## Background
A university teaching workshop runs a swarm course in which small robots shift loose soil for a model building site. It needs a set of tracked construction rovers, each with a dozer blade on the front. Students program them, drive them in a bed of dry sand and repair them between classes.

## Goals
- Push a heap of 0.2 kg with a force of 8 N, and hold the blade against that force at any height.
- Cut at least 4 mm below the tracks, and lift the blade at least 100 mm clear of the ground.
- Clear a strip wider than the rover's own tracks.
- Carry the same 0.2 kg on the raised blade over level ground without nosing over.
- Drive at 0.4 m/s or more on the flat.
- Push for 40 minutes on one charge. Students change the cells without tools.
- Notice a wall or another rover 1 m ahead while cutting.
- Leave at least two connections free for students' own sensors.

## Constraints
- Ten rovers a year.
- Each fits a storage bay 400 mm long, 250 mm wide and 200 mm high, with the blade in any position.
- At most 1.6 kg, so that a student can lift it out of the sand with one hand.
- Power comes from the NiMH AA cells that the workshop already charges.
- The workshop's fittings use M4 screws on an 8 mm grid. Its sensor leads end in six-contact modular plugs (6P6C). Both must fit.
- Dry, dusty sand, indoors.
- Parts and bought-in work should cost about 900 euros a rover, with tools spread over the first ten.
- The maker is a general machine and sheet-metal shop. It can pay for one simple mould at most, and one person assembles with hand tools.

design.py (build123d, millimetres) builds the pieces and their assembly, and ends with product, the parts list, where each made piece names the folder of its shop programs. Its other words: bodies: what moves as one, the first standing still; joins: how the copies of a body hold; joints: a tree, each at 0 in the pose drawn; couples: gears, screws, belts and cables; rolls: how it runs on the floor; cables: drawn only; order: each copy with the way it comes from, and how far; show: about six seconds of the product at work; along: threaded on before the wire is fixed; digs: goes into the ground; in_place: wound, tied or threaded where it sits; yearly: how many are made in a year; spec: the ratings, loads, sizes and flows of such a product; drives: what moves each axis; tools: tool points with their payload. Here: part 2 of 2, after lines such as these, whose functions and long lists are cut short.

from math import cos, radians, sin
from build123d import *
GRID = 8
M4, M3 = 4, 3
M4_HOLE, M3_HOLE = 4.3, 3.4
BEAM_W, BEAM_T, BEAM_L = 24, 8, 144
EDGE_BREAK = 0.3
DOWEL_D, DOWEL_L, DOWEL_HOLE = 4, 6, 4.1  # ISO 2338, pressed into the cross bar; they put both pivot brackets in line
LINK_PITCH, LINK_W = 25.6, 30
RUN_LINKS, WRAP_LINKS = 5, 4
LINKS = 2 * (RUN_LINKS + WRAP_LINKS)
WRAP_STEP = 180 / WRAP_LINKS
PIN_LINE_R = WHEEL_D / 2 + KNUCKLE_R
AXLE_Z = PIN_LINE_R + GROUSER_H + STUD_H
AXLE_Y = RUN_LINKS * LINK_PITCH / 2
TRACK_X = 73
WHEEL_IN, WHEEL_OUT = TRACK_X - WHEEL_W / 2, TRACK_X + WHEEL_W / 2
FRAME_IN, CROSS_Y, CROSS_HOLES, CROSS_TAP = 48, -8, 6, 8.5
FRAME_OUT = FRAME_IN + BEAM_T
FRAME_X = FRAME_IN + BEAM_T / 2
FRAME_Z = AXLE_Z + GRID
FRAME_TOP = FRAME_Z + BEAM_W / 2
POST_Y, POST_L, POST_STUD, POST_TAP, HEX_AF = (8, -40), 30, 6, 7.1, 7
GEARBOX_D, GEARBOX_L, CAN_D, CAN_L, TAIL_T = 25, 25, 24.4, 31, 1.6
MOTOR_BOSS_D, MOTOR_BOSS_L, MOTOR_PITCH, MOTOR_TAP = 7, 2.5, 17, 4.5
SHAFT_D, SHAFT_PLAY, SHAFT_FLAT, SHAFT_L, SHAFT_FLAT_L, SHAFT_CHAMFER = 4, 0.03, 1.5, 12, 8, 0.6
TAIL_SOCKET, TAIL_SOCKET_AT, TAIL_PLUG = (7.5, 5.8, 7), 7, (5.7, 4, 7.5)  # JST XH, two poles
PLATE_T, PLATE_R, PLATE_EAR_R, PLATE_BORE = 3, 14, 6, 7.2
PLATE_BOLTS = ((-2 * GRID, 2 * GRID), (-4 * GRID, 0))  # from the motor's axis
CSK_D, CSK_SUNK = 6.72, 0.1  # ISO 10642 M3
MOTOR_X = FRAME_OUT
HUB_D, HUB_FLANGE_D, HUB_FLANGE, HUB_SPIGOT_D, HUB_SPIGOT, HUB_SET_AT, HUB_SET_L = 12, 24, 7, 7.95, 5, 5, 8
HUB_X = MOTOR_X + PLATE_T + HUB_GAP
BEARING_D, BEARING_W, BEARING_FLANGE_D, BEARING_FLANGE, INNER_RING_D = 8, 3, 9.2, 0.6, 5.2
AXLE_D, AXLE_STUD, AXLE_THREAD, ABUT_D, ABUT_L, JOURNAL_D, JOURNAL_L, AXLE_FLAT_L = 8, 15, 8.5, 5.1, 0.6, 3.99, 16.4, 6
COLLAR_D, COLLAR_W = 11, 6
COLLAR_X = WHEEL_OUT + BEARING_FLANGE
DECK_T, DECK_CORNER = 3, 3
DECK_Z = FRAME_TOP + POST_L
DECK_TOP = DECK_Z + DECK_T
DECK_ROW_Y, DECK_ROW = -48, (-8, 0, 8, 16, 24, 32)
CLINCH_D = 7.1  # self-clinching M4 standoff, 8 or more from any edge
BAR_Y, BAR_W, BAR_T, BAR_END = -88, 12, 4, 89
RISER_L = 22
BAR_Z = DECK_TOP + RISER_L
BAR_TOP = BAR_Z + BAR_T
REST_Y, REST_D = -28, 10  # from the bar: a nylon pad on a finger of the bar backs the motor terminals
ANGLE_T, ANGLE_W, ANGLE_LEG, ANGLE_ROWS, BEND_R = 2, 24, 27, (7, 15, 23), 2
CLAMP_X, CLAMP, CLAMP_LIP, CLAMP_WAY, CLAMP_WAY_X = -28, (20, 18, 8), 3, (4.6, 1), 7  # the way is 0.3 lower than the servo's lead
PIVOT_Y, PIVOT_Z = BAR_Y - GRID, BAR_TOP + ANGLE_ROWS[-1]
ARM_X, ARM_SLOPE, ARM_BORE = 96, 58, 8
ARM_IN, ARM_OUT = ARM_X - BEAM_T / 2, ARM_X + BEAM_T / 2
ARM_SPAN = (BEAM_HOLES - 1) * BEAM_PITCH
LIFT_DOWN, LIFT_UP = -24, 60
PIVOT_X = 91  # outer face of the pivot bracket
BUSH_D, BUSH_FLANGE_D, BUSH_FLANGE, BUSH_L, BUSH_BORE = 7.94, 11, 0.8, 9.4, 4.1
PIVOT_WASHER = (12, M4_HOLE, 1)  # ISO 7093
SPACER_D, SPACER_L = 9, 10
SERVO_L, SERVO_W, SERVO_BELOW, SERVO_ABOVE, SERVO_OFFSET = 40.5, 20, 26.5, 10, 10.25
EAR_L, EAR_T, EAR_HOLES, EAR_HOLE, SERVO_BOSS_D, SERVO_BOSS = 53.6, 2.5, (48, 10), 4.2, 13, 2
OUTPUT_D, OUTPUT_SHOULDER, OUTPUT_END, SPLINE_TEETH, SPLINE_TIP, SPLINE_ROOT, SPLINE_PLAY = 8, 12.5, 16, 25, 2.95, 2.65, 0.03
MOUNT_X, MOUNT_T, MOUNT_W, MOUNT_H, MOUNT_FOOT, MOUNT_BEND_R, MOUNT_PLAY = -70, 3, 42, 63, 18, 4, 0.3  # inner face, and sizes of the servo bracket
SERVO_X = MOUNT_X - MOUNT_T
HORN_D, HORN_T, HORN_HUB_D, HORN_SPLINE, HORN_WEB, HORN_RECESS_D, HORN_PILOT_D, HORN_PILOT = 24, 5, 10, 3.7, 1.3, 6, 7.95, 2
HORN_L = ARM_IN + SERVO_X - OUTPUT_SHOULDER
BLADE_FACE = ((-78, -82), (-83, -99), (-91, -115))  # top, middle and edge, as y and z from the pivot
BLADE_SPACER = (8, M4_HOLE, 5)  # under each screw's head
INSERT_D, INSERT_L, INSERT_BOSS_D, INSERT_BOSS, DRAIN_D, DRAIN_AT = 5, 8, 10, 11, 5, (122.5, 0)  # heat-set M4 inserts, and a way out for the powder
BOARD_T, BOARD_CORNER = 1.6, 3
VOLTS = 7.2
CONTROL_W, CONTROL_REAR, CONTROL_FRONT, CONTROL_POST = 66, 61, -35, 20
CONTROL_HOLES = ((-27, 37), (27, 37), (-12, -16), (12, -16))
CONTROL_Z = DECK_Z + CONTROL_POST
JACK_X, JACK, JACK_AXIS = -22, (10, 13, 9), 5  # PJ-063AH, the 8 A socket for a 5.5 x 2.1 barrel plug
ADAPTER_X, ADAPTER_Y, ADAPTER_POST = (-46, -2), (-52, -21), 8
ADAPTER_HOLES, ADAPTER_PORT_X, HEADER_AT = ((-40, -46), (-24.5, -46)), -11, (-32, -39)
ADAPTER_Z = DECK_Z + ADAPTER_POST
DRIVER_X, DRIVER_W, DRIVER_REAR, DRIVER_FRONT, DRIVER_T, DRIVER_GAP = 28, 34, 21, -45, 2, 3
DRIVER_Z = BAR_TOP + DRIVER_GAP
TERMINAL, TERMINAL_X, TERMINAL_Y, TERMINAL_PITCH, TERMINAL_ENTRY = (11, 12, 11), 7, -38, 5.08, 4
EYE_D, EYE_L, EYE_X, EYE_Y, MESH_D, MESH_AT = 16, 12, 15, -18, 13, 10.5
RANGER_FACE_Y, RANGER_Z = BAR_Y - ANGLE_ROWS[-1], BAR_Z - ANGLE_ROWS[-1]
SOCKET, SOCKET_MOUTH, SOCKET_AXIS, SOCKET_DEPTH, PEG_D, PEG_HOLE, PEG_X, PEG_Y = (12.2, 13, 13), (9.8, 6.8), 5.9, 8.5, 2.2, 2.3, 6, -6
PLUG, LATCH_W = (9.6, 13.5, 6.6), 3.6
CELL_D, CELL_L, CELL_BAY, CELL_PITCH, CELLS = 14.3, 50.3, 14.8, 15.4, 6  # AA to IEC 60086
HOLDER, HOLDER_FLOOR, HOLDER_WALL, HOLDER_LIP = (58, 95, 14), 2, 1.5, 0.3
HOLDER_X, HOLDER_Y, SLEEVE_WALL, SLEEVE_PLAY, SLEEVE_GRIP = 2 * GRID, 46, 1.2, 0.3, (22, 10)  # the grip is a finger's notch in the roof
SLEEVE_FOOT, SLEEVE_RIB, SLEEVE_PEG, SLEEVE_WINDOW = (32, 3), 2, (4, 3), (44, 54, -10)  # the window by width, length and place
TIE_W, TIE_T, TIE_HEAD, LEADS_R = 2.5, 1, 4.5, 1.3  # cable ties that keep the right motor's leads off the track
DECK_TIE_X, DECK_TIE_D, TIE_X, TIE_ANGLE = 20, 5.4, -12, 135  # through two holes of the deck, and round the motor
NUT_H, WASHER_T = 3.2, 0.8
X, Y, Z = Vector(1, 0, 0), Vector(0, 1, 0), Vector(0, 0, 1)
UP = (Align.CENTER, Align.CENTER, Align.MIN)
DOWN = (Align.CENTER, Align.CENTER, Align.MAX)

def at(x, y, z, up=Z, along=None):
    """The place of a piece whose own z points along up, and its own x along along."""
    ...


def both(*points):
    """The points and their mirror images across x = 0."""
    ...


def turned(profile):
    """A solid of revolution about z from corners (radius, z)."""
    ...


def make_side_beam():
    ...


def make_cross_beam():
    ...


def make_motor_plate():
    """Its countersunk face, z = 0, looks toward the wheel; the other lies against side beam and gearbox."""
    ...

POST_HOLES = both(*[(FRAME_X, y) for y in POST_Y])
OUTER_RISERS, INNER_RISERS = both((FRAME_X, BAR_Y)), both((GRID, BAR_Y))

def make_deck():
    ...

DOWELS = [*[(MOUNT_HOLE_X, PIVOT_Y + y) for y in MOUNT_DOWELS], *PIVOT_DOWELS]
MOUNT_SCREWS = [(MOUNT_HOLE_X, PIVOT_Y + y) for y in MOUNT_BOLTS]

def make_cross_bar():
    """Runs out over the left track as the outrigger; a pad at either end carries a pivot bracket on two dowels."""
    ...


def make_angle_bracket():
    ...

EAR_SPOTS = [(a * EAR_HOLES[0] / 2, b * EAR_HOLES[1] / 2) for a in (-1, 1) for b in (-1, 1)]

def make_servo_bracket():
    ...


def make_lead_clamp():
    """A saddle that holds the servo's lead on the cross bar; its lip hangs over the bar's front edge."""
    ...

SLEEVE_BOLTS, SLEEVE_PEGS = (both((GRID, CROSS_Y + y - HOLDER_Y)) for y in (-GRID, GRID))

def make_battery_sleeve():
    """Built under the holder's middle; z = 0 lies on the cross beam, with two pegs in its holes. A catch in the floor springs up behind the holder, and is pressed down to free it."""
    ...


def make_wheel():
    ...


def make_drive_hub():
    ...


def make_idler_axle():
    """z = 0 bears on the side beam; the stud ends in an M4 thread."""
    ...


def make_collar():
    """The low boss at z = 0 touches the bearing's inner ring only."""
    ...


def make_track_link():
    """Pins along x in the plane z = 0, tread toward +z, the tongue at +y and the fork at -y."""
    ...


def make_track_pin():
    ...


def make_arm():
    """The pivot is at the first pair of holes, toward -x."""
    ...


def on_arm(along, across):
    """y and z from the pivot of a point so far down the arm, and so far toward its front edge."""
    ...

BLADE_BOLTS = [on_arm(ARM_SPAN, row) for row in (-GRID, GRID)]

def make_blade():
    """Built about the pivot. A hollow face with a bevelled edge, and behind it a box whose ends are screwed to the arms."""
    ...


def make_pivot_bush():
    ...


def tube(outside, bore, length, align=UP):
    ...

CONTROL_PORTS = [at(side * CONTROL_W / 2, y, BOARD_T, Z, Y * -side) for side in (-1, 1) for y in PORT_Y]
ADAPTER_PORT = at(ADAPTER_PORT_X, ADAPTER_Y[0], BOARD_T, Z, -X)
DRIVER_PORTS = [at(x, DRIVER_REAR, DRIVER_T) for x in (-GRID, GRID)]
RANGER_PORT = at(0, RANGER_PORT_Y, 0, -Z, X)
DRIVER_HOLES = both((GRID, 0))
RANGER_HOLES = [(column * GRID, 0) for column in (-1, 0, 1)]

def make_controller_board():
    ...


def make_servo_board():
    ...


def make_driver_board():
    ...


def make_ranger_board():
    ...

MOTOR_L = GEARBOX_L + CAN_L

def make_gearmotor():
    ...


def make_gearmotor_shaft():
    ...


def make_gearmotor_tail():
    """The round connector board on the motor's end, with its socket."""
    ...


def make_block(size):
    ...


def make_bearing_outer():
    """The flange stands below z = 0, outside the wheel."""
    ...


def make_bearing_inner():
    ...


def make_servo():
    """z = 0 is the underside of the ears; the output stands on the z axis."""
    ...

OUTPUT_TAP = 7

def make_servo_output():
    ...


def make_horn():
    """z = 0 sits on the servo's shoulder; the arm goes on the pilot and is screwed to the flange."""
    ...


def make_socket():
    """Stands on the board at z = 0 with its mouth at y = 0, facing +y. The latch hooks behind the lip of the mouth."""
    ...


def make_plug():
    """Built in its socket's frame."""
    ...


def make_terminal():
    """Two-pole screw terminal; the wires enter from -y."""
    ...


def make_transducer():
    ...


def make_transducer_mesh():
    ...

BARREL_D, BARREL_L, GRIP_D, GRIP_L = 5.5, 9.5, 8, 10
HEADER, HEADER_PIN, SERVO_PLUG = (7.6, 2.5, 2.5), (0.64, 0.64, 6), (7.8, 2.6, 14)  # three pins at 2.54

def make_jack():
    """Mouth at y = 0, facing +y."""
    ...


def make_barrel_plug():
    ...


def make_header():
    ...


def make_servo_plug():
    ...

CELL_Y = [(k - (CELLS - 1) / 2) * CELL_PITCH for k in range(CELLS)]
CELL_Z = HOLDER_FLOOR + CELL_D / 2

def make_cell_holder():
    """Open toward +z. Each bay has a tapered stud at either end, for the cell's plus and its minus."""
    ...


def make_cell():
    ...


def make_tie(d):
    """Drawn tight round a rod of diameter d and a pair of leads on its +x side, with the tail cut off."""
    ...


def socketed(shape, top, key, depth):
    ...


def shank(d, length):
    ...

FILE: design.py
def make_button_screw(d, length):
    """ISO 7380."""
    head, high = 1.9 * d, 0.55 * d
    with BuildPart() as body:
        with BuildSketch(Plane.XZ):
            with BuildLine():
                Polyline((0.4 * d, high), (0, high), *shank(d, length), (d / 2, 0), (head / 2, 0), (head / 2, 0.15 * high))
                RadiusArc((head / 2, 0.15 * high), (0.4 * d, high), -d)
            make_face()
        revolve(axis=Axis.Z)
    return socketed(body.part, high, 2.5 if d == M4 else 2, 0.6 * high)


def make_cap_screw(length):
    """ISO 4762 M4."""
    return socketed(turned([*shank(M4, length), (2, 0), (3.5, 0), (3.5, 3.6), (3.1, 4), (0, 4)]), 4, 3, 2.2)


def make_countersunk_screw(length):
    """ISO 10642 M3."""
    return socketed(turned([*shank(M3, length), (M3 / 2, (M3 - CSK_D) / 2), (CSK_D / 2, 0), (0, 0)]), 0, 2, 1.3)


def make_dowel():
    """ISO 2338."""
    with BuildPart() as body:
        Cylinder(DOWEL_D / 2, DOWEL_L, align=UP)
        chamfer(body.edges().filter_by(GeomType.CIRCLE), EDGE_BREAK)
    return body.part


def make_set_screw(length):
    """ISO 4026 M3."""
    return socketed(turned([*shank(M3, length), (M3 / 2, 0), (0, 0)]), 0, 1.5, 0.39 * length)


def hexagon(across, height):
    with BuildPart() as body:
        with BuildSketch():
            RegularPolygon(across / 2, 6, major_radius=False)
        extrude(amount=height)
        r, c = across / 2, across * 0.6
        add(turned([(0, 0), (r - 0.02, 0), (c, (c - r) * 0.7), (c, height - (c - r) * 0.7), (r - 0.02, height), (0, height)]), mode=Mode.INTERSECT)
    return body.part


def make_lock_nut(d, across, height, ring):
    """ISO 10511: a hexagon with a nylon ring on top."""
    with BuildPart() as body:
        add(hexagon(across, height))
        with Locations((0, 0, height)):
            Cone(0.47 * across, 0.4 * across, ring, align=UP)
        Hole(d / 2)
    return body.part


def make_riser(length):
    with BuildPart() as body:
        add(hexagon(HEX_AF, length))
        Hole(M4 / 2)
    return body.part


def make_board_rest():
    return turned([(0, 0), (0, -DRIVER_GAP), (REST_D / 2 - 0.8, -DRIVER_GAP), (REST_D / 2, 0)])


POST_THREAD = 8


def make_post():
    with BuildPart() as body:
        add(hexagon(HEX_AF, POST_L))
        Cylinder(M4 / 2, POST_STUD, align=DOWN)
        with Locations((0, 0, POST_L)):
            Hole(M4 / 2, POST_THREAD)
    return body.part


# ================================================================ Places
SIDES = (Location(), Rot(0, 0, 180))  # the left running gear is the right one, turned end for end
LIFT = Pos(0, PIVOT_Y, PIVOT_Z)
ARM_WAY = Vector(0, *on_arm(1, 0))
CONTROL = Pos(0, 0, CONTROL_Z)
ADAPTER = Pos(0, 0, ADAPTER_Z)
DRIVER = Pos(DRIVER_X, BAR_Y, DRIVER_Z)
RANGER = at(0, RANGER_FACE_Y + ANGLE_T + BOARD_T, RANGER_Z, -Y)
PORTS = [*[CONTROL * port for port in CONTROL_PORTS], ADAPTER * ADAPTER_PORT, *[DRIVER * port for port in DRIVER_PORTS], RANGER * RANGER_PORT]
USED_PORTS = (2, 3, 4, 6, 9, 10, 11, 12)
SLEEVE = Pos(HOLDER_X, HOLDER_Y, FRAME_TOP)
HOLDER_PLACE = SLEEVE * Pos(0, 0, SLEEVE_WALL)
MOTOR_TAIL = at(MOTOR_L - MOTOR_X, AXLE_Y, AXLE_Z, X)
DECK_TIE = at(DECK_TIE_X, DECK_ROW_Y, DECK_Z + DECK_T / 2, Y, Z)
MOTOR_TIE = at(TIE_X, AXLE_Y, AXLE_Z, X) * Rot(0, 0, TIE_ANGLE)
PIVOT_BOLTS = [(PIVOT_X - row, BAR_Y) for row in ANGLE_ROWS[1:]]

# One track, link by link: along the top toward the idler, round it, back along the ground, round the drive wheel
TRACK = [Pos(-TRACK_X, 0, AXLE_Z) * Rot(half, 0, 0) * link for half in (0, 180) for link in (
    *[Pos(0, AXLE_Y - k * LINK_PITCH, PIN_LINE_R) for k in range(RUN_LINKS)],
    *[Pos(0, -AXLE_Y, 0) * Rot(k * WRAP_STEP, 0, 0) * Pos(0, 0, PIN_LINE_R) for k in range(WRAP_LINKS)])]
TRACK_LINKS = [side * link for side in SIDES for link in TRACK]


def each_side(*places):
    return [side * place for side in SIDES for place in places]


if __name__ == "__main__":
    side_beam, motor_plate, wheel, hub, axle, collar = make_side_beam(), make_motor_plate(), make_wheel(), make_drive_hub(), make_idler_axle(), make_collar()
    link, pin, angle, arm = make_track_link(), make_track_pin(), make_angle_bracket(), make_arm()
    motor, shaft, tail, motor_plug = make_gearmotor(), make_gearmotor_shaft(), make_gearmotor_tail(), make_block(TAIL_PLUG)
    outer_ring, inner_ring = make_bearing_outer(), make_bearing_inner()
    socket, plug, terminal, transducer, mesh, cell, post = make_socket(), make_plug(), make_terminal(), make_transducer(), make_transducer_mesh(), make_cell(), make_post()
    m4x8, m4x10, m4x12, m4x14, m4x16, m4x18, m3x10 = *[make_button_screw(M4, length) for length in (8, 10, 12, 14, 16, 18)], make_button_screw(M3, 10)
    cap_screw, motor_screw, hub_screw, set_screw = make_cap_screw(20), make_countersunk_screw(6), make_set_screw(HUB_SET_L), make_set_screw(4)
    dowel, insert, blade_spacer = make_dowel(), tube(INSERT_D, M4, INSERT_L, DOWN), tube(*BLADE_SPACER)
    nut, small_nut, washer = make_lock_nut(M4, HEX_AF, NUT_H, 1.8), make_lock_nut(M3, 5.5, 2.4, 1.6), tube(9, M4_HOLE, WASHER_T)
    riser, short_riser = make_riser(RISER_L), make_riser(RISER_L - ANGLE_T)
    tall_standoff, low_standoff, board_spacer = tube(CLINCH_D, M4, CONTROL_POST), tube(CLINCH_D, M4, ADAPTER_POST), tube(7, M4_HOLE, DRIVER_GAP)
    on_motor = at(-MOTOR_X, AXLE_Y, AXLE_Z, -X)
    on_servo = at(SERVO_X, PIVOT_Y, PIVOT_Z, -X, Z)
    on_output = at(SERVO_X, PIVOT_Y, PIVOT_Z, -X, X.cross(ARM_WAY))
    bearing_seats = (at(-WHEEL_IN, -AXLE_Y, AXLE_Z, -X), at(-WHEEL_OUT, -AXLE_Y, AXLE_Z, X))
    assembly = Compound(children=[
        at(0, CROSS_Y, FRAME_TOP - BEAM_T / 2) * make_cross_beam(),  # Cross beam-1
        *[place * side_beam for place in each_side(at(-FRAME_X, 0, FRAME_Z, X))],  # Side beam
        *[at(side * FRAME_OUT, CROSS_Y + y, FRAME_Z + GRID, X * side) * m4x14 for side in (-1, 1) for y in (-GRID, GRID)],  # Frame screw
        *[place * motor_plate for place in each_side(at(-MOTOR_X - PLATE_T, AXLE_Y, AXLE_Z, X))],  # Motor plate
        *[place * motor for place in each_side(on_motor)],  # Gearmotor
        *[place * shaft for place in each_side(on_motor)],  # Gearmotor shaft
        *[place * tail for place in each_side(MOTOR_TAIL)],  # Gearmotor tail
        *[place * motor_plug for place in each_side(MOTOR_TAIL * Pos(0, TAIL_SOCKET_AT, TAIL_T + 2))],  # Motor plug
        *[place * motor_screw for place in each_side(*[on_motor * Pos(x, 0, PLATE_T - CSK_SUNK) for x, in both((MOTOR_PITCH / 2,))])],  # Motor screw
        *[place * m4x18 for place in each_side(*[at(-MOTOR_X - PLATE_T, AXLE_Y + y, AXLE_Z + z, -X) for y, z in PLATE_BOLTS])],  # Plate screw
        *[place * nut for place in each_side(*[at(-FRAME_IN, AXLE_Y + y, AXLE_Z + z, X) for y, z in PLATE_BOLTS])],  # Plate nut
        *[place * hub for place in each_side(at(-HUB_X, AXLE_Y, AXLE_Z, -X))],  # Drive hub
        *[place * hub_screw for place in each_side(at(-HUB_X - HUB_SET_AT, AXLE_Y + SHAFT_FLAT + HUB_SET_L, AXLE_Z, Y))],  # Hub set screw
        *[place * wheel for place in each_side(at(-WHEEL_IN, AXLE_Y, AXLE_Z, -X), at(-WHEEL_IN, -AXLE_Y, AXLE_Z, -X))],  # Wheel
        *[place * m4x14 for place in each_side(*[at(-WHEEL_OUT, AXLE_Y, AXLE_Z + z, -X) for z in (-GRID, GRID)])],  # Wheel screw
        *[place * axle for place in each_side(at(-FRAME_OUT, -AXLE_Y, AXLE_Z, -X))],  # Idler axle
        *[place * washer for place in each_side(at(-FRAME_IN, -AXLE_Y, AXLE_Z, X))],  # Axle washer
        *[place * nut for place in each_side(at(WASHER_T - FRAME_IN, -AXLE_Y, AXLE_Z, X))],  # Axle nut
        *[place * outer_ring for place in each_side(*bearing_seats)],  # Bearing outer ring
        *[place * Pos(0, 0, -BEARING_FLANGE) * inner_ring for place in each_side(*bearing_seats)],  # Bearing inner ring
        *[place * collar for place in each_side(at(-COLLAR_X, -AXLE_Y, AXLE_Z, -X))],  # Collar
        *[place * set_screw for place in each_side(at(-COLLAR_X - ABUT_L - COLLAR_W / 2, SHAFT_FLAT + 4 - AXLE_Y, AXLE_Z, Y))],  # Collar set screw
        *[place * link for place in TRACK_LINKS],  # Track link
        *[place * at(0, -LINK_PITCH / 2, 0, X) * pin for place in TRACK_LINKS],  # Track pin
        *[at(x, y, FRAME_TOP, Z, Y) * post for x, y in POST_HOLES],  # Post
        at(0, 0, DECK_Z) * make_deck(),  # Deck-1
        *[at(x, y, DECK_TOP) * m4x8 for x, y in POST_HOLES],  # Deck screw
        SLEEVE * make_battery_sleeve(),  # Battery sleeve-1
        *[SLEEVE * Pos(x, y, SLEEVE_FOOT[1]) * washer for x, y in SLEEVE_BOLTS],  # Sleeve washer
        *[SLEEVE * Pos(x, y, SLEEVE_FOOT[1] + WASHER_T) * m4x18 for x, y in SLEEVE_BOLTS],  # Sleeve screw
        *[SLEEVE * at(x, y, -BEAM_T, -Z) * nut for x, y in SLEEVE_BOLTS],  # Sleeve nut
        HOLDER_PLACE * make_cell_holder(),  # Cell holder-1
        *[HOLDER_PLACE * at((-1) ** k * CELL_L / 2, y, CELL_Z, X * -(-1) ** k) * cell for k, y in enumerate(CELL_Y)],  # Cell
        *[at(x, y, DECK_Z) * tall_standoff for x, y in CONTROL_HOLES],  # Tall standoff
        *[at(x, y, DECK_Z) * low_standoff for x, y in ADAPTER_HOLES],  # Low standoff
        *[at(x, y, DECK_TOP) * riser for x, y in OUTER_RISERS],  # Riser
        *[at(x, y, DECK_TOP) * short_riser for x, y in INNER_RISERS],  # Short riser
        *[at(x, y, DECK_Z, -Z) * m4x8 for x, y in OUTER_RISERS + INNER_RISERS],  # Riser screw
        CONTROL * make_controller_board(),  # Controller board-1
        ADAPTER * make_servo_board(),  # Servo board-1
        DRIVER * make_driver_board(),  # Driver board-1
        RANGER * make_ranger_board(),  # Ranger board-1
        *[CONTROL * Pos(x, y, BOARD_T) * m4x8 for x, y in CONTROL_HOLES],  # Board screw
        *[ADAPTER * Pos(x, y, BOARD_T) * m4x8 for x, y in ADAPTER_HOLES],  # Board screw
        *[port * socket for port in PORTS],  # Modular socket
        *[PORTS[number - 1] * plug for number in USED_PORTS],  # Modular plug
        CONTROL * Pos(JACK_X, CONTROL_REAR, BOARD_T) * make_jack(),  # Power jack-1
        CONTROL * at(JACK_X, CONTROL_REAR, BOARD_T + JACK_AXIS, Y) * make_barrel_plug(),  # Power plug-1
        ADAPTER * Pos(*HEADER_AT, BOARD_T) * make_header(),  # Servo header-1
        ADAPTER * Pos(*HEADER_AT, BOARD_T + HEADER[2]) * make_servo_plug(),  # Servo plug-1
        *[DRIVER * Pos(x, y, DRIVER_T) * terminal for x, y in both((TERMINAL_X, TERMINAL_Y))],  # Motor terminal
        *[DRIVER * Pos(x, y, -DRIVER_GAP) * board_spacer for x, y in DRIVER_HOLES],  # Board spacer
        *[DRIVER * Pos(x, y, DRIVER_T) * m4x16 for x, y in DRIVER_HOLES],  # Driver screw
        *[at(DRIVER_X + x, BAR_Y, BAR_Z, -Z) * nut for x, y in DRIVER_HOLES],  # Driver nut
        *[RANGER * Pos(x, y, BOARD_T) * transducer for x, y in both((EYE_X, EYE_Y))],  # Transducer
        *[RANGER * Pos(x, y, BOARD_T + MESH_AT) * mesh for x, y in both((EYE_X, EYE_Y))],  # Transducer mesh
        at(0, RANGER_FACE_Y, BAR_Z, -Z, Y) * angle,  # Angle bracket-1
        *[at(x, RANGER_FACE_Y, RANGER_Z, -Y) * m4x10 for x, y in RANGER_HOLES],  # Ranger screw
        *[RANGER * at(x, y, 0, -Z, Y) * nut for x, y in RANGER_HOLES],  # Ranger nut
        at(0, BAR_Y, BAR_Z) * make_cross_bar(),  # Cross bar-1
        *[at(x, y, BAR_Z) * dowel for x, y in DOWELS],  # Dowel
        at(DRIVER_X, BAR_Y + REST_Y, BAR_TOP, -Z) * make_board_rest(),  # Board rest-1
        *[at(x, y, BAR_TOP) * m4x12 for x, y in OUTER_RISERS + INNER_RISERS],  # Bar screw
        at(PIVOT_X, PIVOT_Y, BAR_TOP, Z, -X) * angle,  # Angle bracket-2
        at(MOUNT_X, PIVOT_Y, BAR_TOP, Z, -X) * make_servo_bracket(),  # Servo bracket-1
        *[at(x, y, BAR_TOP + ANGLE_T) * m4x12 for x, y in PIVOT_BOLTS],  # Bracket screw
        *[at(x, y, BAR_Z, -Z, Y) * nut for x, y in PIVOT_BOLTS],  # Bracket nut
        *[at(x, y, BAR_TOP + MOUNT_T) * m4x14 for x, y in MOUNT_SCREWS],  # Mount screw
        *[at(x, y, BAR_Z, -Z, Y) * nut for x, y in MOUNT_SCREWS],  # Mount nut
        at(CLAMP_X, BAR_Y, BAR_TOP) * make_lead_clamp(),  # Lead clamp-1
        at(CLAMP_X, BAR_Y, BAR_TOP + CLAMP[2]) * m4x18,  # Clamp screw-1
        at(CLAMP_X, BAR_Y, BAR_Z, -Z) * nut,  # Clamp nut-1
        on_servo * make_servo(),  # Servo-1
        on_output * make_servo_output(),  # Servo output-1
        *[on_servo * Pos(SERVO_OFFSET + x, y, EAR_T) * m3x10 for x, y in EAR_SPOTS],  # Servo screw
        *[on_servo * at(SERVO_OFFSET + x, y, -MOUNT_T, -Z, Y) * small_nut for x, y in EAR_SPOTS],  # Servo nut
        on_output * Pos(0, 0, OUTPUT_SHOULDER) * make_horn(),  # Horn-1
        on_output * Pos(0, 0, OUTPUT_SHOULDER + HORN_SPLINE + HORN_WEB) * make_button_screw(M3, 6),  # Horn screw-1
        *[LIFT * at(side * ARM_X, *on_arm(ARM_SPAN / 2, 0), X, ARM_WAY) * arm for side in (-1, 1)],  # Arm
        *[LIFT * at(-ARM_OUT, *on_arm(0, row), -X) * m4x14 for row in (-GRID, GRID)],  # Arm screw
        LIFT * at(PIVOT_X, 0, 0, X) * make_pivot_bush(),  # Pivot bush-1
        LIFT * at(PIVOT_X + BUSH_L, 0, 0, X) * tube(*PIVOT_WASHER),  # Pivot washer-1
        LIFT * at(PIVOT_X + BUSH_L + PIVOT_WASHER[2], 0, 0, X) * make_button_screw(M4, 35),  # Pivot screw-1
        LIFT * at(PIVOT_X - ANGLE_T, 0, 0, -X) * tube(SPACER_D, M4_HOLE, SPACER_L),  # Pivot spacer-1
        LIFT * at(PIVOT_X - ANGLE_T - SPACER_L, 0, 0, -X) * nut,  # Pivot nut-1
        LIFT * make_blade(),  # Blade-1
        *[LIFT * at(side * ARM_IN, y, z, X * side) * insert for side in (-1, 1) for y, z in BLADE_BOLTS],  # Blade insert
        *[LIFT * at(side * ARM_OUT, y, z, X * side) * blade_spacer for side in (-1, 1) for y, z in BLADE_BOLTS],  # Blade spacer
        *[LIFT * at(side * (ARM_OUT + BLADE_SPACER[2]), y, z, X * side) * cap_screw for side in (-1, 1) for y, z in BLADE_BOLTS],  # Blade screw
        DECK_TIE * make_tie(DECK_TIE_D),  # Deck tie-1
        MOTOR_TIE * make_tie(CAN_D),  # Motor tie-1
    ])


# ================================================================ Product
def copies(name, *numbers):
    return [f"{name}-{number}" for number in numbers]


def first(name, count):
    return copies(name, *range(1, count + 1))


def put(names, way, travel=30):
    return {"put": [names] if isinstance(names, str) else names, "from": list(way), "travel": travel}


def group(name, start, *steps):
    return {"group": name, "steps": [{"put": [start] if isinstance(start, str) else start}, *steps]}


def made(folder, material, finish):
    return {"folder": folder, "material": material, "finish": finish}


def bought(name, finish, material, grams, *threads):
    return {"bought": name, "finish": finish, "material": material, "grams": grams, **({"threads": list(threads)} if threads else {})}


def thread(d, start, end, male=False):
    return {"male": male, "d": d, "pitch": {M3: 0.5, M4: 0.7}[d], "from": list(start), "to": list(end)}


def track(side):
    """The band is built on its edge, round its two wheels on the pegs of a flat fixture. Each link is pinned as it is laid, and the plate backs the pin and stops it flush."""
    out, (drive, idler) = X * (2 * side - 3), (2 * side - 1, 2 * side)
    ring = [(side - 1) * LINKS + (RUN_LINKS + k) % LINKS + 1 for k in range(LINKS)]
    steps = [put([f"Bearing outer ring-{n}", f"Bearing inner ring-{n}"], way, 10) for n, way in ((drive, -out), (idler, out))]
    for k, n in enumerate(ring):
        steps.append(put(f"Track link-{n}", TRACK_LINKS[n - 1].z_axis.direction, 12))
        if k:
            steps.append(put(f"Track pin-{ring[k - 1]}", out, 35))
        if k == LINKS // 2:
            steps.append(put(f"Wheel-{drive}", Z, 40))
    return group(f"track {side}", f"Wheel-{idler}", *steps, put(f"Track pin-{ring[-1]}", out, 35))


def running_gear(side):
    """The order for one side: 1 is the right, 2 the left. Last the idler is drawn out and its nut tightened."""
    out, end, pair = X * (2 * side - 3), Y * (3 - 2 * side), (2 * side - 1, 2 * side)
    return [
        group(f"motor {side}", [f"{name}-{side}" for name in ("Gearmotor", "Gearmotor shaft", "Gearmotor tail")],
              put(f"Motor plate-{side}", out), put(copies("Motor screw", *pair), out), put(f"Drive hub-{side}", out), put(f"Hub set screw-{side}", end)),
        put(f"@motor {side}", out, 80), put(copies("Plate screw", *pair), out), put(copies("Plate nut", *pair), -out, 10),
        put(f"Idler axle-{side}", out), put(f"Axle washer-{side}", -out, 10), put(f"Axle nut-{side}", -out, 10),
        track(side), put(f"@track {side}", out, 40), put(copies("Wheel screw", *pair), out), put(f"Collar-{side}", out), put(f"Collar set screw-{side}", end, 10),
    ]


def wire(d, finish, *points):
    """A cable on the frame through points; one given as (point, direction) sets its heading there."""
    return {"d": d, "finish": finish, "through": [["frame", list(p[0]), list(p[1])] if len(p) == 2 else ["frame", list(p)] for p in points]}


def flat_cable(start, end, *points):
    """Six cores as three pairs side by side, each between the same contacts of two plugs. Each point comes with the direction of the cable's width; it rises upright at the first and runs level at the second."""
    out, back = PORTS[start - 1], PORTS[end - 1]
    tip = Pos(0, PLUG[1] - SOCKET_DEPTH, SOCKET_AXIS)
    strands = []
    for shift in (-2.1, 0, 2.1):
        ways = [Vector(across).normalized() for _, across in points]
        rise, crown, *arch = [tuple(Vector(p) + way * shift) for (p, _), way in zip(points, ways)]
        level = Vector(arch[0][0] - rise[0], arch[0][1] - rise[1]).normalized()
        strands.append(wire(2.1, "black rubber", ((out * tip * Pos(shift, 0)).position, out.y_axis.direction), (rise, Z), (crown, level), *arch,
                            ((back * tip * Pos(shift, 0)).position, -back.y_axis.direction)))
    return strands


def motor_leads(side, *points):
    """Both leads from a terminal of the driver to the plug on that side's motor."""
    plug = SIDES[side - 1] * MOTOR_TAIL * Pos(0, TAIL_SOCKET_AT, TAIL_T + 2 + TAIL_PLUG[2])
    entry = DRIVER * Pos((2 * side - 3) * TERMINAL_X, TERMINAL_Y - TERMINAL[1] / 2 + 5, DRIVER_T + TERMINAL_ENTRY)

    def shifted(point, pole):
        return (Vector(point[0]) + Vector(0.5, 0.3, 0.4) * pole, point[1]) if len(point) == 2 else tuple(Vector(point) + Vector(0.5, 0.3, 0.4) * pole)

    return [wire(1.3, finish, ((entry * Pos(pole * TERMINAL_PITCH / 2, 0)).position, -Y), *[shifted(point, pole) for point in points],
                 ((plug * Pos(pole * 1.25, 0)).position, -plug.z_axis.direction)) for pole, finish in ((-1, "#8c8078 plastic"), (1, "#4a2a2a plastic"))]


BLUE, GREY = "#1283b4 anodised aluminium", "#48484a anodised aluminium"
GEARMOTOR = "geared DC motor 25 mm, 6 V, 46:1, 185 rpm, 0.25 N m rated, 0.59 N m and 2.7 A stall"
SERVO = "standard servo 4.8 to 6 V, 180 degrees of travel, steel gears, output in two ball bearings, 0.3 s for 60 degrees, 3.1 N m and 2.7 A stall"
BEARING = "flanged ball bearing MF84ZZ 4x8x3"
TRANSDUCER = "ultrasonic transducer 40 kHz, 16 mm"
STROKE = 120
WHEEL_TURN = STROKE / (2 * WRAP_LINKS * LINK_PITCH) * 360
WHEELS = (("right drive", -TRACK_X, AXLE_Y), ("right idler", -TRACK_X, -AXLE_Y), ("left drive", TRACK_X, -AXLE_Y), ("left idler", TRACK_X, AXLE_Y))


def travel(share):
    return {"roll": share * STROKE, "right drive": share * WHEEL_TURN, "left drive": share * WHEEL_TURN}


product = {
    "name": "Tracked construction rover with blade",
    "yearly": 10,
    "pieces": {
        "Cross beam": made("cross_beam", "aluminium 6061-T6", BLUE),
        "Side beam": made("side_beam", "aluminium 6061-T6", BLUE),
        "Arm": made("arm", "aluminium 6061-T6", BLUE),
        "Wheel": made("wheel", "aluminium 6061-T6", BLUE),
        "Drive hub": made("drive_hub", "aluminium 6061-T6", "aluminium"),
        "Motor plate": made("motor_plate", "aluminium 5052-H32", BLUE),
        "Deck": made("deck", "aluminium 6061-T6", BLUE),
        "Cross bar": made("cross_bar", "aluminium 6061-T6", BLUE),
        "Angle bracket": made("angle_bracket", "aluminium 5052-H32", BLUE),
        "Servo bracket": made("servo_bracket", "aluminium 5052-H32", "aluminium"),
        "Idler axle": made("idler_axle", "stainless steel 303", "stainless steel"),
        "Collar": made("collar", "stainless steel 303", "stainless steel"),
        "Pivot bush": made("pivot_bush", "phosphor bronze", "bronze"),
        "Track link": made("track_link", "rubber NR", "#34362f rubber"),
        "Track pin": made("track_pin", "stainless steel 304", "stainless steel"),
        "Blade": made("blade", "PA12", "#9b9e8c plastic"),
        "Battery sleeve": made("battery_sleeve", "PA12", "black plastic"),
        "Lead clamp": made("lead_clamp", "PA12", "#ece4cc plastic"),
        # The boards' colours are those of their solder mask
        "Controller board": made("controller_board", "FR4", "white plastic"),
        "Servo board": made("servo_board", "FR4", "white plastic"),
        "Driver board": made("driver_board", "FR4", "black plastic"),
        "Ranger board": made("ranger_board", "FR4", "black plastic"),
        "Gearmotor": bought(GEARMOTOR, "steel", "steel", 80, *[thread(M3, (x, 0, 0), (x, 0, -MOTOR_TAP)) for x, in both((MOTOR_PITCH / 2,))]),
        "Gearmotor shaft": bought(GEARMOTOR, "steel", "steel", 2),
        "Gearmotor tail": bought(GEARMOTOR, "black plastic", "FR4", 2),
        "Motor plug": bought("plug JST XH 2-pole 3 A", "#ece4cc plastic", "PA6", 0.2),
        "Servo": bought(SERVO, "#2b2220 plastic", "ABS", 57),
        "Servo output": bought(SERVO, "steel", "steel", 3, thread(M3, (0, 0, OUTPUT_END), (0, 0, OUTPUT_END - OUTPUT_TAP))),
        "Horn": bought("servo hub 25T, aluminium, 8 mm pilot, two M4 at 16 mm", "aluminium", "aluminium", 5.7, *[thread(M4, (x, 0, HORN_L), (x, 0, HORN_L - HORN_T)) for x, in both((GRID,))]),
        "Bearing outer ring": bought(BEARING, "steel", "steel", 0.45),
        "Bearing inner ring": bought(BEARING, "steel", "steel", 0.2),
        "Cell holder": bought("battery holder 6 x AA in series, for NiMH cells, 7.2 V, with spring clips and lead", "black plastic", "PP", 22),
        "Cell": {"bought": "CELL AA", "grams": 26},  # NiMH (HR6), 1.2 V, 2000 mAh, 25 milliohms
        "Modular socket": bought("modular socket RJ25 6P6C, right angle, 1.5 A a contact", "#86726c plastic", "PBT-GF30", 2),
        "Modular plug": bought("modular plug RJ25 6P6C, 1.5 A a contact", "#c9c4bc plastic", "PC", 0.8),
        "Power jack": bought("barrel jack 5.5 x 2.1, 24 V 8 A", "black plastic", "PBT-GF30", 1.5),
        "Power plug": bought("barrel plug 5.5 x 2.1, 24 V 8 A", "black plastic", "PVC", 2),
        "Servo header": bought("pin header 3-pole 2.54, 3 A", "black plastic", "PBT-GF30", 0.2),
        "Servo plug": bought("servo plug 3-pole 2.54, 3 A", "black plastic", "PA6", 0.4),
        "Motor terminal": bought("screw terminal 2-pole 5.08, 10 A", "#f4b33c plastic", "PA6", 2),
        "Transducer": bought(TRANSDUCER, "aluminium", "aluminium", 1.9),
        "Transducer mesh": bought(TRANSDUCER, "black plastic", "PA6", 0.1),

        "Post": bought("hexagon standoff M4 x 30, male-female, aluminium", GREY, "aluminium", 3.3, thread(M4, (0, 0, 0), (0, 0, -POST_STUD), True), thread(M4, (0, 0, POST_L), (0, 0, POST_L - POST_THREAD))),
        "Riser": bought("hexagon standoff M4 x 22, aluminium", GREY, "aluminium", 1.8, thread(M4, (0, 0, 0), (0, 0, RISER_L))),
        "Short riser": bought("hexagon standoff M4 x 20, aluminium", GREY, "aluminium", 1.6, thread(M4, (0, 0, 0), (0, 0, RISER_L - ANGLE_T))),
        "Board spacer": bought("nylon spacer 4.3 x 7 x 3", "white plastic", "PA6", 0.1),
        "Pivot spacer": bought("nylon spacer 4.3 x 9 x 10", "white plastic", "PA6", 0.6),
        "Blade spacer": bought("aluminium spacer 4.3 x 8 x 5", "aluminium", "aluminium", 0.5),
        "Pivot washer": bought("large washer ISO 7093 M4, 4.3 x 12 x 1", "zinc steel", "steel", 0.8),
        "Board rest": bought("nylon pad 10 x 3, self-adhesive", "white plastic", "PA6", 0.2),
        "Deck tie": bought("cable tie 2.5 x 100", "black plastic", "PA6", 0.1),
        "Motor tie": bought("cable tie 2.5 x 150", "black plastic", "PA6", 0.3),
        # What is screwed into a tapped hole, set screws too, gets medium threadlocker, for which no piece stands
        **{name: {"bought": size} for size, names in {
            "STANDOFF M4x20": ["Tall standoff"],
            "STANDOFF M4x8": ["Low standoff"],
            "ISO7380 M4x8": ["Deck screw", "Riser screw", "Board screw"],
            "ISO7380 M4x10": ["Ranger screw"],
            "ISO7380 M4x12": ["Bar screw", "Bracket screw"],
            "ISO7380 M4x14": ["Frame screw", "Wheel screw", "Mount screw", "Arm screw"],
            "ISO7380 M4x16": ["Driver screw"],
            "ISO7380 M4x18": ["Plate screw", "Clamp screw", "Sleeve screw"],
            "ISO7380 M4x35": ["Pivot screw"],
            "ISO7380 M3x6": ["Horn screw"],
            "ISO7380 M3x10": ["Servo screw"],
            "ISO4762 M4x20": ["Blade screw"],
            "ISO10642 M3x6": ["Motor screw"],
            "ISO4026 M3x4": ["Collar set screw"],
            "ISO4026 M3x8": ["Hub set screw"],
            "ISO2338 4x6": ["Dowel"],
            "INSERT M4x8": ["Blade insert"],
            "ISO10511 M4": ["Plate nut", "Axle nut", "Driver nut", "Ranger nut", "Bracket nut", "Mount nut", "Clamp nut", "Pivot nut", "Sleeve nut"],
            "ISO10511 M3": ["Servo nut"],
            "ISO7089 M4": ["Axle washer", "Sleeve washer"],
        }.items() for name in names},
    },
    "bodies": {
        "frame": [],
        **{f"{name} drive": [f"Gearmotor shaft-{n}", f"Drive hub-{n}", f"Hub set screw-{n}", f"Wheel-{2 * n - 1}", *copies("Wheel screw", 2 * n - 1, 2 * n)] for n, name in ((1, "right"), (2, "left"))},
        **{f"{name} idler": [f"Wheel-{2 * n}", *copies("Bearing outer ring", 2 * n - 1, 2 * n)] for n, name in ((1, "right"), (2, "left"))},
        "blade": ["Servo output-1", "Horn-1", "Horn screw-1", *first("Arm", 2), *first("Arm screw", 2), "Blade-1", *first("Blade spacer", 4), *first("Blade screw", 4), *first("Blade insert", 4)],
    },
    "joins": [
        *[[f"Track pin-{n}", f"Track link-{n}", "press"] for n in range(1, 2 * LINKS + 1)],
        *[[f"Bearing outer ring-{n}", f"Wheel-{2 if n < 3 else 4}", "press"] for n in range(1, 5)],
        *[[name, "Deck-1", "press"] for name in first("Tall standoff", 4) + first("Low standoff", 2)],
        *[[name, "Cross bar-1", "press"] for name in first("Dowel", 4)],
        *[[name, "Blade-1", "press"] for name in first("Blade insert", 4)],
        *[[name, "Cell holder-1", "snap"] for name in first("Cell", CELLS)],
        ["Cell holder-1", "Battery sleeve-1", "snap"],
        *[[name, "Controller board-1", "solder"] for name in [*first("Modular socket", 8), "Power jack-1"]],
        *[[name, "Servo board-1", "solder"] for name in ("Modular socket-9", "Servo header-1")],
        *[[name, "Driver board-1", "solder"] for name in copies("Modular socket", 10, 11) + first("Motor terminal", 2)],
        *[[name, "Ranger board-1", "solder"] for name in ["Modular socket-12", *first("Transducer", 2)]],
        *[[f"Modular plug-{n}", f"Modular socket-{port}", "snap"] for n, port in enumerate(USED_PORTS, 1)],
        ["Board rest-1", "Cross bar-1", "glue"],
        ["Deck tie-1", "Deck-1", "tie"],
        ["Motor tie-1", "Gearmotor-1", "tie"],
        # These plugs hold by the spring of their contacts and are pulled by hand
        *[[f"Motor plug-{n}", f"Gearmotor tail-{n}", "press"] for n in (1, 2)],
        ["Power plug-1", "Power jack-1", "press"],
        ["Servo plug-1", "Servo header-1", "press"],
    ],
    "joints": [
        *[{"name": name, "type": "hinge", "on": "frame", "moves": name, "at": [x, y, AXLE_Z], "axis": [1, 0, 0]} for name, x, y in WHEELS],
        {"name": "lift", "type": "hinge", "on": "frame", "moves": "blade", "at": [0, PIVOT_Y, PIVOT_Z], "axis": [-1, 0, 0], "range": [LIFT_DOWN, LIFT_UP]},
    ],
    "couples": [
        {"follows": "right idler", "drive": "right drive", "between": ["Wheel-2", "Wheel-1"], "belt": "Track link-1"},
        {"follows": "left idler", "drive": "left drive", "between": ["Wheel-4", "Wheel-3"], "belt": f"Track link-{LINKS + 1}"},
    ],
    "rolls": {"along": [0, -1, 0], "wheels": []},
    "drives": [
        *[{"joint": f"{name} drive", "by": [f"Gearmotor-{n}", f"Gearmotor shaft-{n}"], "rated": 0.25, "peak": 0.59, "speed": 185 * 6} for n, name in ((1, "right"), (2, "left"))],
        # A servo is sold by its stall torque; 40% of that is taken as rated. It holds the full push at any height, and gives way to a knock of over 22 N.
        {"joint": "lift", "by": ["Servo-1", "Servo output-1"], "rated": 1.24, "peak": 3.1, "speed": 200},
    ],
    "tools": [{"on": "Blade-1", "at": [0, PIVOT_Y + BLADE_FACE[2][0], PIVOT_Z + BLADE_FACE[2][1]], "payload_kg": 0.2}],
    "digs": ["Blade-1"],
    # VM: six NiMH AA cells, 7.2 V behind 0.43 ohm, through the barrel jack, a 5 A fuse (a short draws 17 A) and the main switch, which cuts every drive and blocks a reversed battery.
    # Dozing takes 2.3 A and leaves 6.2 V. Both motors starting take 4.4 A and leave 5.3 V; all three drives stalled, 5.8 A and 4.7 V. Each drive has its full peak alone, on a charged pack.
    # All eight ports carry VM, each through a self-resetting fuse of 1.5 A that opens on a pinched cable; a port's two contacts bear 3 A. A jam shows on the battery gauge, and the program must cut the drives within 2 s.
    # +5V: a low-drop regulator each on the controller (60 mA) and the ranger (10 mA); both processors run on down to 2.7 V. +6V: the servo board's converter, 3 A, which works down to 3.8 V.
    # Right and left gearmotor: an H-bridge with dead time each on the driver board (duty held to 6 V, 2.7 A stalled, down to 4 V), fed by ports 3 and 2; two leads to each tail plug.
    # Servo, with its own potentiometer, 2.7 A stalled: the servo board, fed and enabled by port 6; three-core lead. Ranger: port 4. There is no brake, wheel encoder or fan.
    # Each flat cable is wired pin to pin: two cores for plus, two for ground and two for signals, in one sheath that is drawn as three strands
    "cables": [
        wire(2.4, "black rubber", ((HOLDER_X + 20, HOLDER_Y + HOLDER[1] / 2, FRAME_TOP + 9), Y), (37, 103, 69), (35, 104, 82), (27, 100, 93), (13, 99, 99), (-10, 98, 105), (-25, 103, 114), (-41, 115, 125),
             (-58, 106, 118), (-54, 91, 109), (-35, 86, 109), ((JACK_X, CONTROL_REAR + GRIP_L, CONTROL_Z + BOARD_T + JACK_AXIS), -Y)),
        *flat_cable(2, 11, ((-50, 5, 123), Y), ((-39, -3, 134), (1, 4, 0)), ((-20, -16, 137), (1, 2, 0)), ((6, -30, 138), (2, 3, 0)), ((28, -44, 133), (3, 2, 0))),
        *flat_cable(3, 10, ((-53, -12, 124), Y), ((-43, -19, 136), (1, 4, 0)), ((-26, -27, 138), (1, 3, 0)), ((-2, -36, 137), (1, 2, 0)), ((14, -47, 132), (3, 2, 0))),
        *flat_cable(4, 12, ((-48, -26, 122), Y), ((-38, -28, 132), Y), ((-15, -33, 128), (1, 3, 0)), ((4, -45, 122), (1, 1, 0)), ((20, -58, 108), (2, 1, 0)), ((25, -72, 88), X),
                    ((24, -86, 66), X), ((18, -88, 48), X), ((6, -92, 38), X)),
        # The servo board's cable takes a half twist in its arch, so that it lies pin to pin like the others
        *flat_cable(6, 9, ((48, 5, 122), -Y), ((39, -4, 133), (1, -3, 0)), ((18, -26, 130), Z), ((4, -48, 128), (-2, 1, 0)), ((-8, -64, 120), -X), ((-11, -68, 108), -X)),
        *motor_leads(1, (21, -138, 119), (18, -136, 106), (17, -118, 100), (17, -96, 97), (20, -68, 93), ((DECK_TIE * Pos(DECK_TIE_D / 2 + LEADS_R, 0)).position, Y),
                     (12, -35, 93), (0, -12, 96), (-12, 14, 96), (-36, 26, 97), (-52, 34, 95), (-57, 35, 84), (-47, 37, 65), (-33, 48, 51),
                     ((MOTOR_TIE * Pos(CAN_D / 2 + LEADS_R, 0)).position, X), ((19, 50, 45), X), ((27, 57, 43), Y)),
        *motor_leads(2, (34, -138, 119), (27, -136, 104), (24, -122, 88), (29, -112, 70), (22, -110, 48), (4, -110, 32), (-16, -96, 34), (-27, -74, 41)),
        *[wire(1.3, finish, ((SERVO_X + SERVO_BELOW, PIVOT_Y - core, PIVOT_Z - 6), X), (-37 + core, -100 - core, 127), (-30, -110 - core, 120), (CLAMP_X + CLAMP_WAY_X + core, -106, BAR_TOP + 1.5),
               ((CLAMP_X + CLAMP_WAY_X + core, BAR_Y - 10, BAR_TOP + 0.7), Y), ((CLAMP_X + CLAMP_WAY_X + core, BAR_Y + BAR_W / 2, BAR_TOP + 0.7), Y), (-26 + core, -62, 118), (-31 + core, -46, 119),
               ((HEADER_AT[0] + core, HEADER_AT[1], ADAPTER_Z + BOARD_T + HEADER[2] + SERVO_PLUG[2]), -Z))
          for core, finish in ((-1.3, "black plastic"), (0, "#8a2018 plastic"), (1.3, "white plastic"))],
    ],
    "order": [
        {"put": ["Cross beam-1"]},
        put("Side beam-1", -X), put(copies("Frame screw", 1, 2), -X),
        put("Side beam-2", X), put(copies("Frame screw", 3, 4), X),
        put(first("Post", 4), Z),
        *running_gear(1), *running_gear(2),
        put("Battery sleeve-1", Z), put(first("Sleeve washer", 2), Z), put(first("Sleeve screw", 2), Z), put(first("Sleeve nut", 2), -Z, 10),
        group("bar", "Ranger board-1", put(first("Transducer", 2) + first("Transducer mesh", 2), -Y), put("Modular socket-12", Y),
              put("Angle bracket-1", -Y, 40), put("Ranger screw-2", -Y), put("Ranger nut-2", Y, 8),
              put(copies("Ranger screw", 1, 3), -Y), put(copies("Ranger nut", 1, 3), Y, 8),
              put("Cross bar-1", Z), put(first("Bar screw", 4), Z), put(first("Riser", 2) + first("Short riser", 2), -Z),
              put(first("Dowel", 4), Z), put("Board rest-1", Z), put("Angle bracket-2", Z), put(first("Bracket screw", 2), Z), put(first("Bracket nut", 2), -Z)),
        group("deck", "Deck-1", put(first("Tall standoff", 4) + first("Low standoff", 2), -Z), put("@bar", -Y, 40), put(first("Riser screw", 4), -Z)),
        put("@deck", Z, 60), put(first("Deck screw", 4), Z),
        group("servo board", "Servo board-1", put(["Modular socket-9", "Servo header-1"], Z)),
        put("@servo board", Z), put(copies("Board screw", 5, 6), Z),
        group("controller", "Controller board-1", put([*first("Modular socket", 8), "Power jack-1"], Z)),
        put("@controller", Z), put(first("Board screw", 4), Z),
        group("driver", "Driver board-1", put(copies("Modular socket", 10, 11) + first("Motor terminal", 2), Z)),
        put(first("Board spacer", 2), Z), put("@driver", Z), put(first("Driver screw", 2), Z), put(first("Driver nut", 2), -Z, 10),
        group("servo", "Servo bracket-1", put(["Servo-1", "Servo output-1"], -X, 50), put(first("Servo screw", 4), -X), put(first("Servo nut", 4), X, 8)),
        put("@servo", Z), put(first("Mount screw", 2), Z, 20), put(first("Mount nut", 2), -Z, 10),
        put("Lead clamp-1", Z), put("Clamp screw-1", Z), put("Clamp nut-1", -Z, 10),
        put("Horn-1", -X), put("Horn screw-1", -X), put("Arm-1", -X), put(first("Arm screw", 2), -X),
        group("left arm", "Arm-2", put("Pivot bush-1", -X), put("Pivot washer-1", X), put("Pivot screw-1", X, 40)),
        put("@left arm", X, 40), put("Pivot spacer-1", -X), put("Pivot nut-1", -X, 20),
        group("blade", "Blade-1", put(copies("Blade insert", 1, 2), -X, 10), put(copies("Blade insert", 3, 4), X, 10)),
        put("@blade", -Y, 60),
        *[put(copies(name, *pair), out) for pair, out in (((1, 2), -X), ((3, 4), X)) for name in ("Blade spacer", "Blade screw")],
        *[put(f"Modular plug-{n}", PORTS[port - 1].y_axis.direction, 10) for n, port in enumerate(USED_PORTS, 1)],
        put("Motor plug-1", X, 10), put("Motor plug-2", -X, 10), put("Servo plug-1", Z, 10),
        *[{"put": [name], "in_place": "tied"} for name in ("Deck tie-1", "Motor tie-1")],
        group("battery", "Cell holder-1", put(first("Cell", CELLS), Z, 20)),
        put("@battery", Y, 110), put("Power plug-1", Y, 15),
    ],
    "show": [
        {"light": True, "seconds": 0.3},
        {"move": {"lift": LIFT_DOWN}, "seconds": 0.8},
        {"move": travel(1), "seconds": 2},
        {"move": {"lift": LIFT_UP}, "seconds": 1},
        {"move": travel(0), "seconds": 1.4},
        {"move": {"lift": 0}, "seconds": 0.7},
    ],
    "spec": {"grams": 1200, "volts": VOLTS, "loads": [{"on": "Blade-1", "newtons": 8, "way": [0, 1, 0]}]},
}
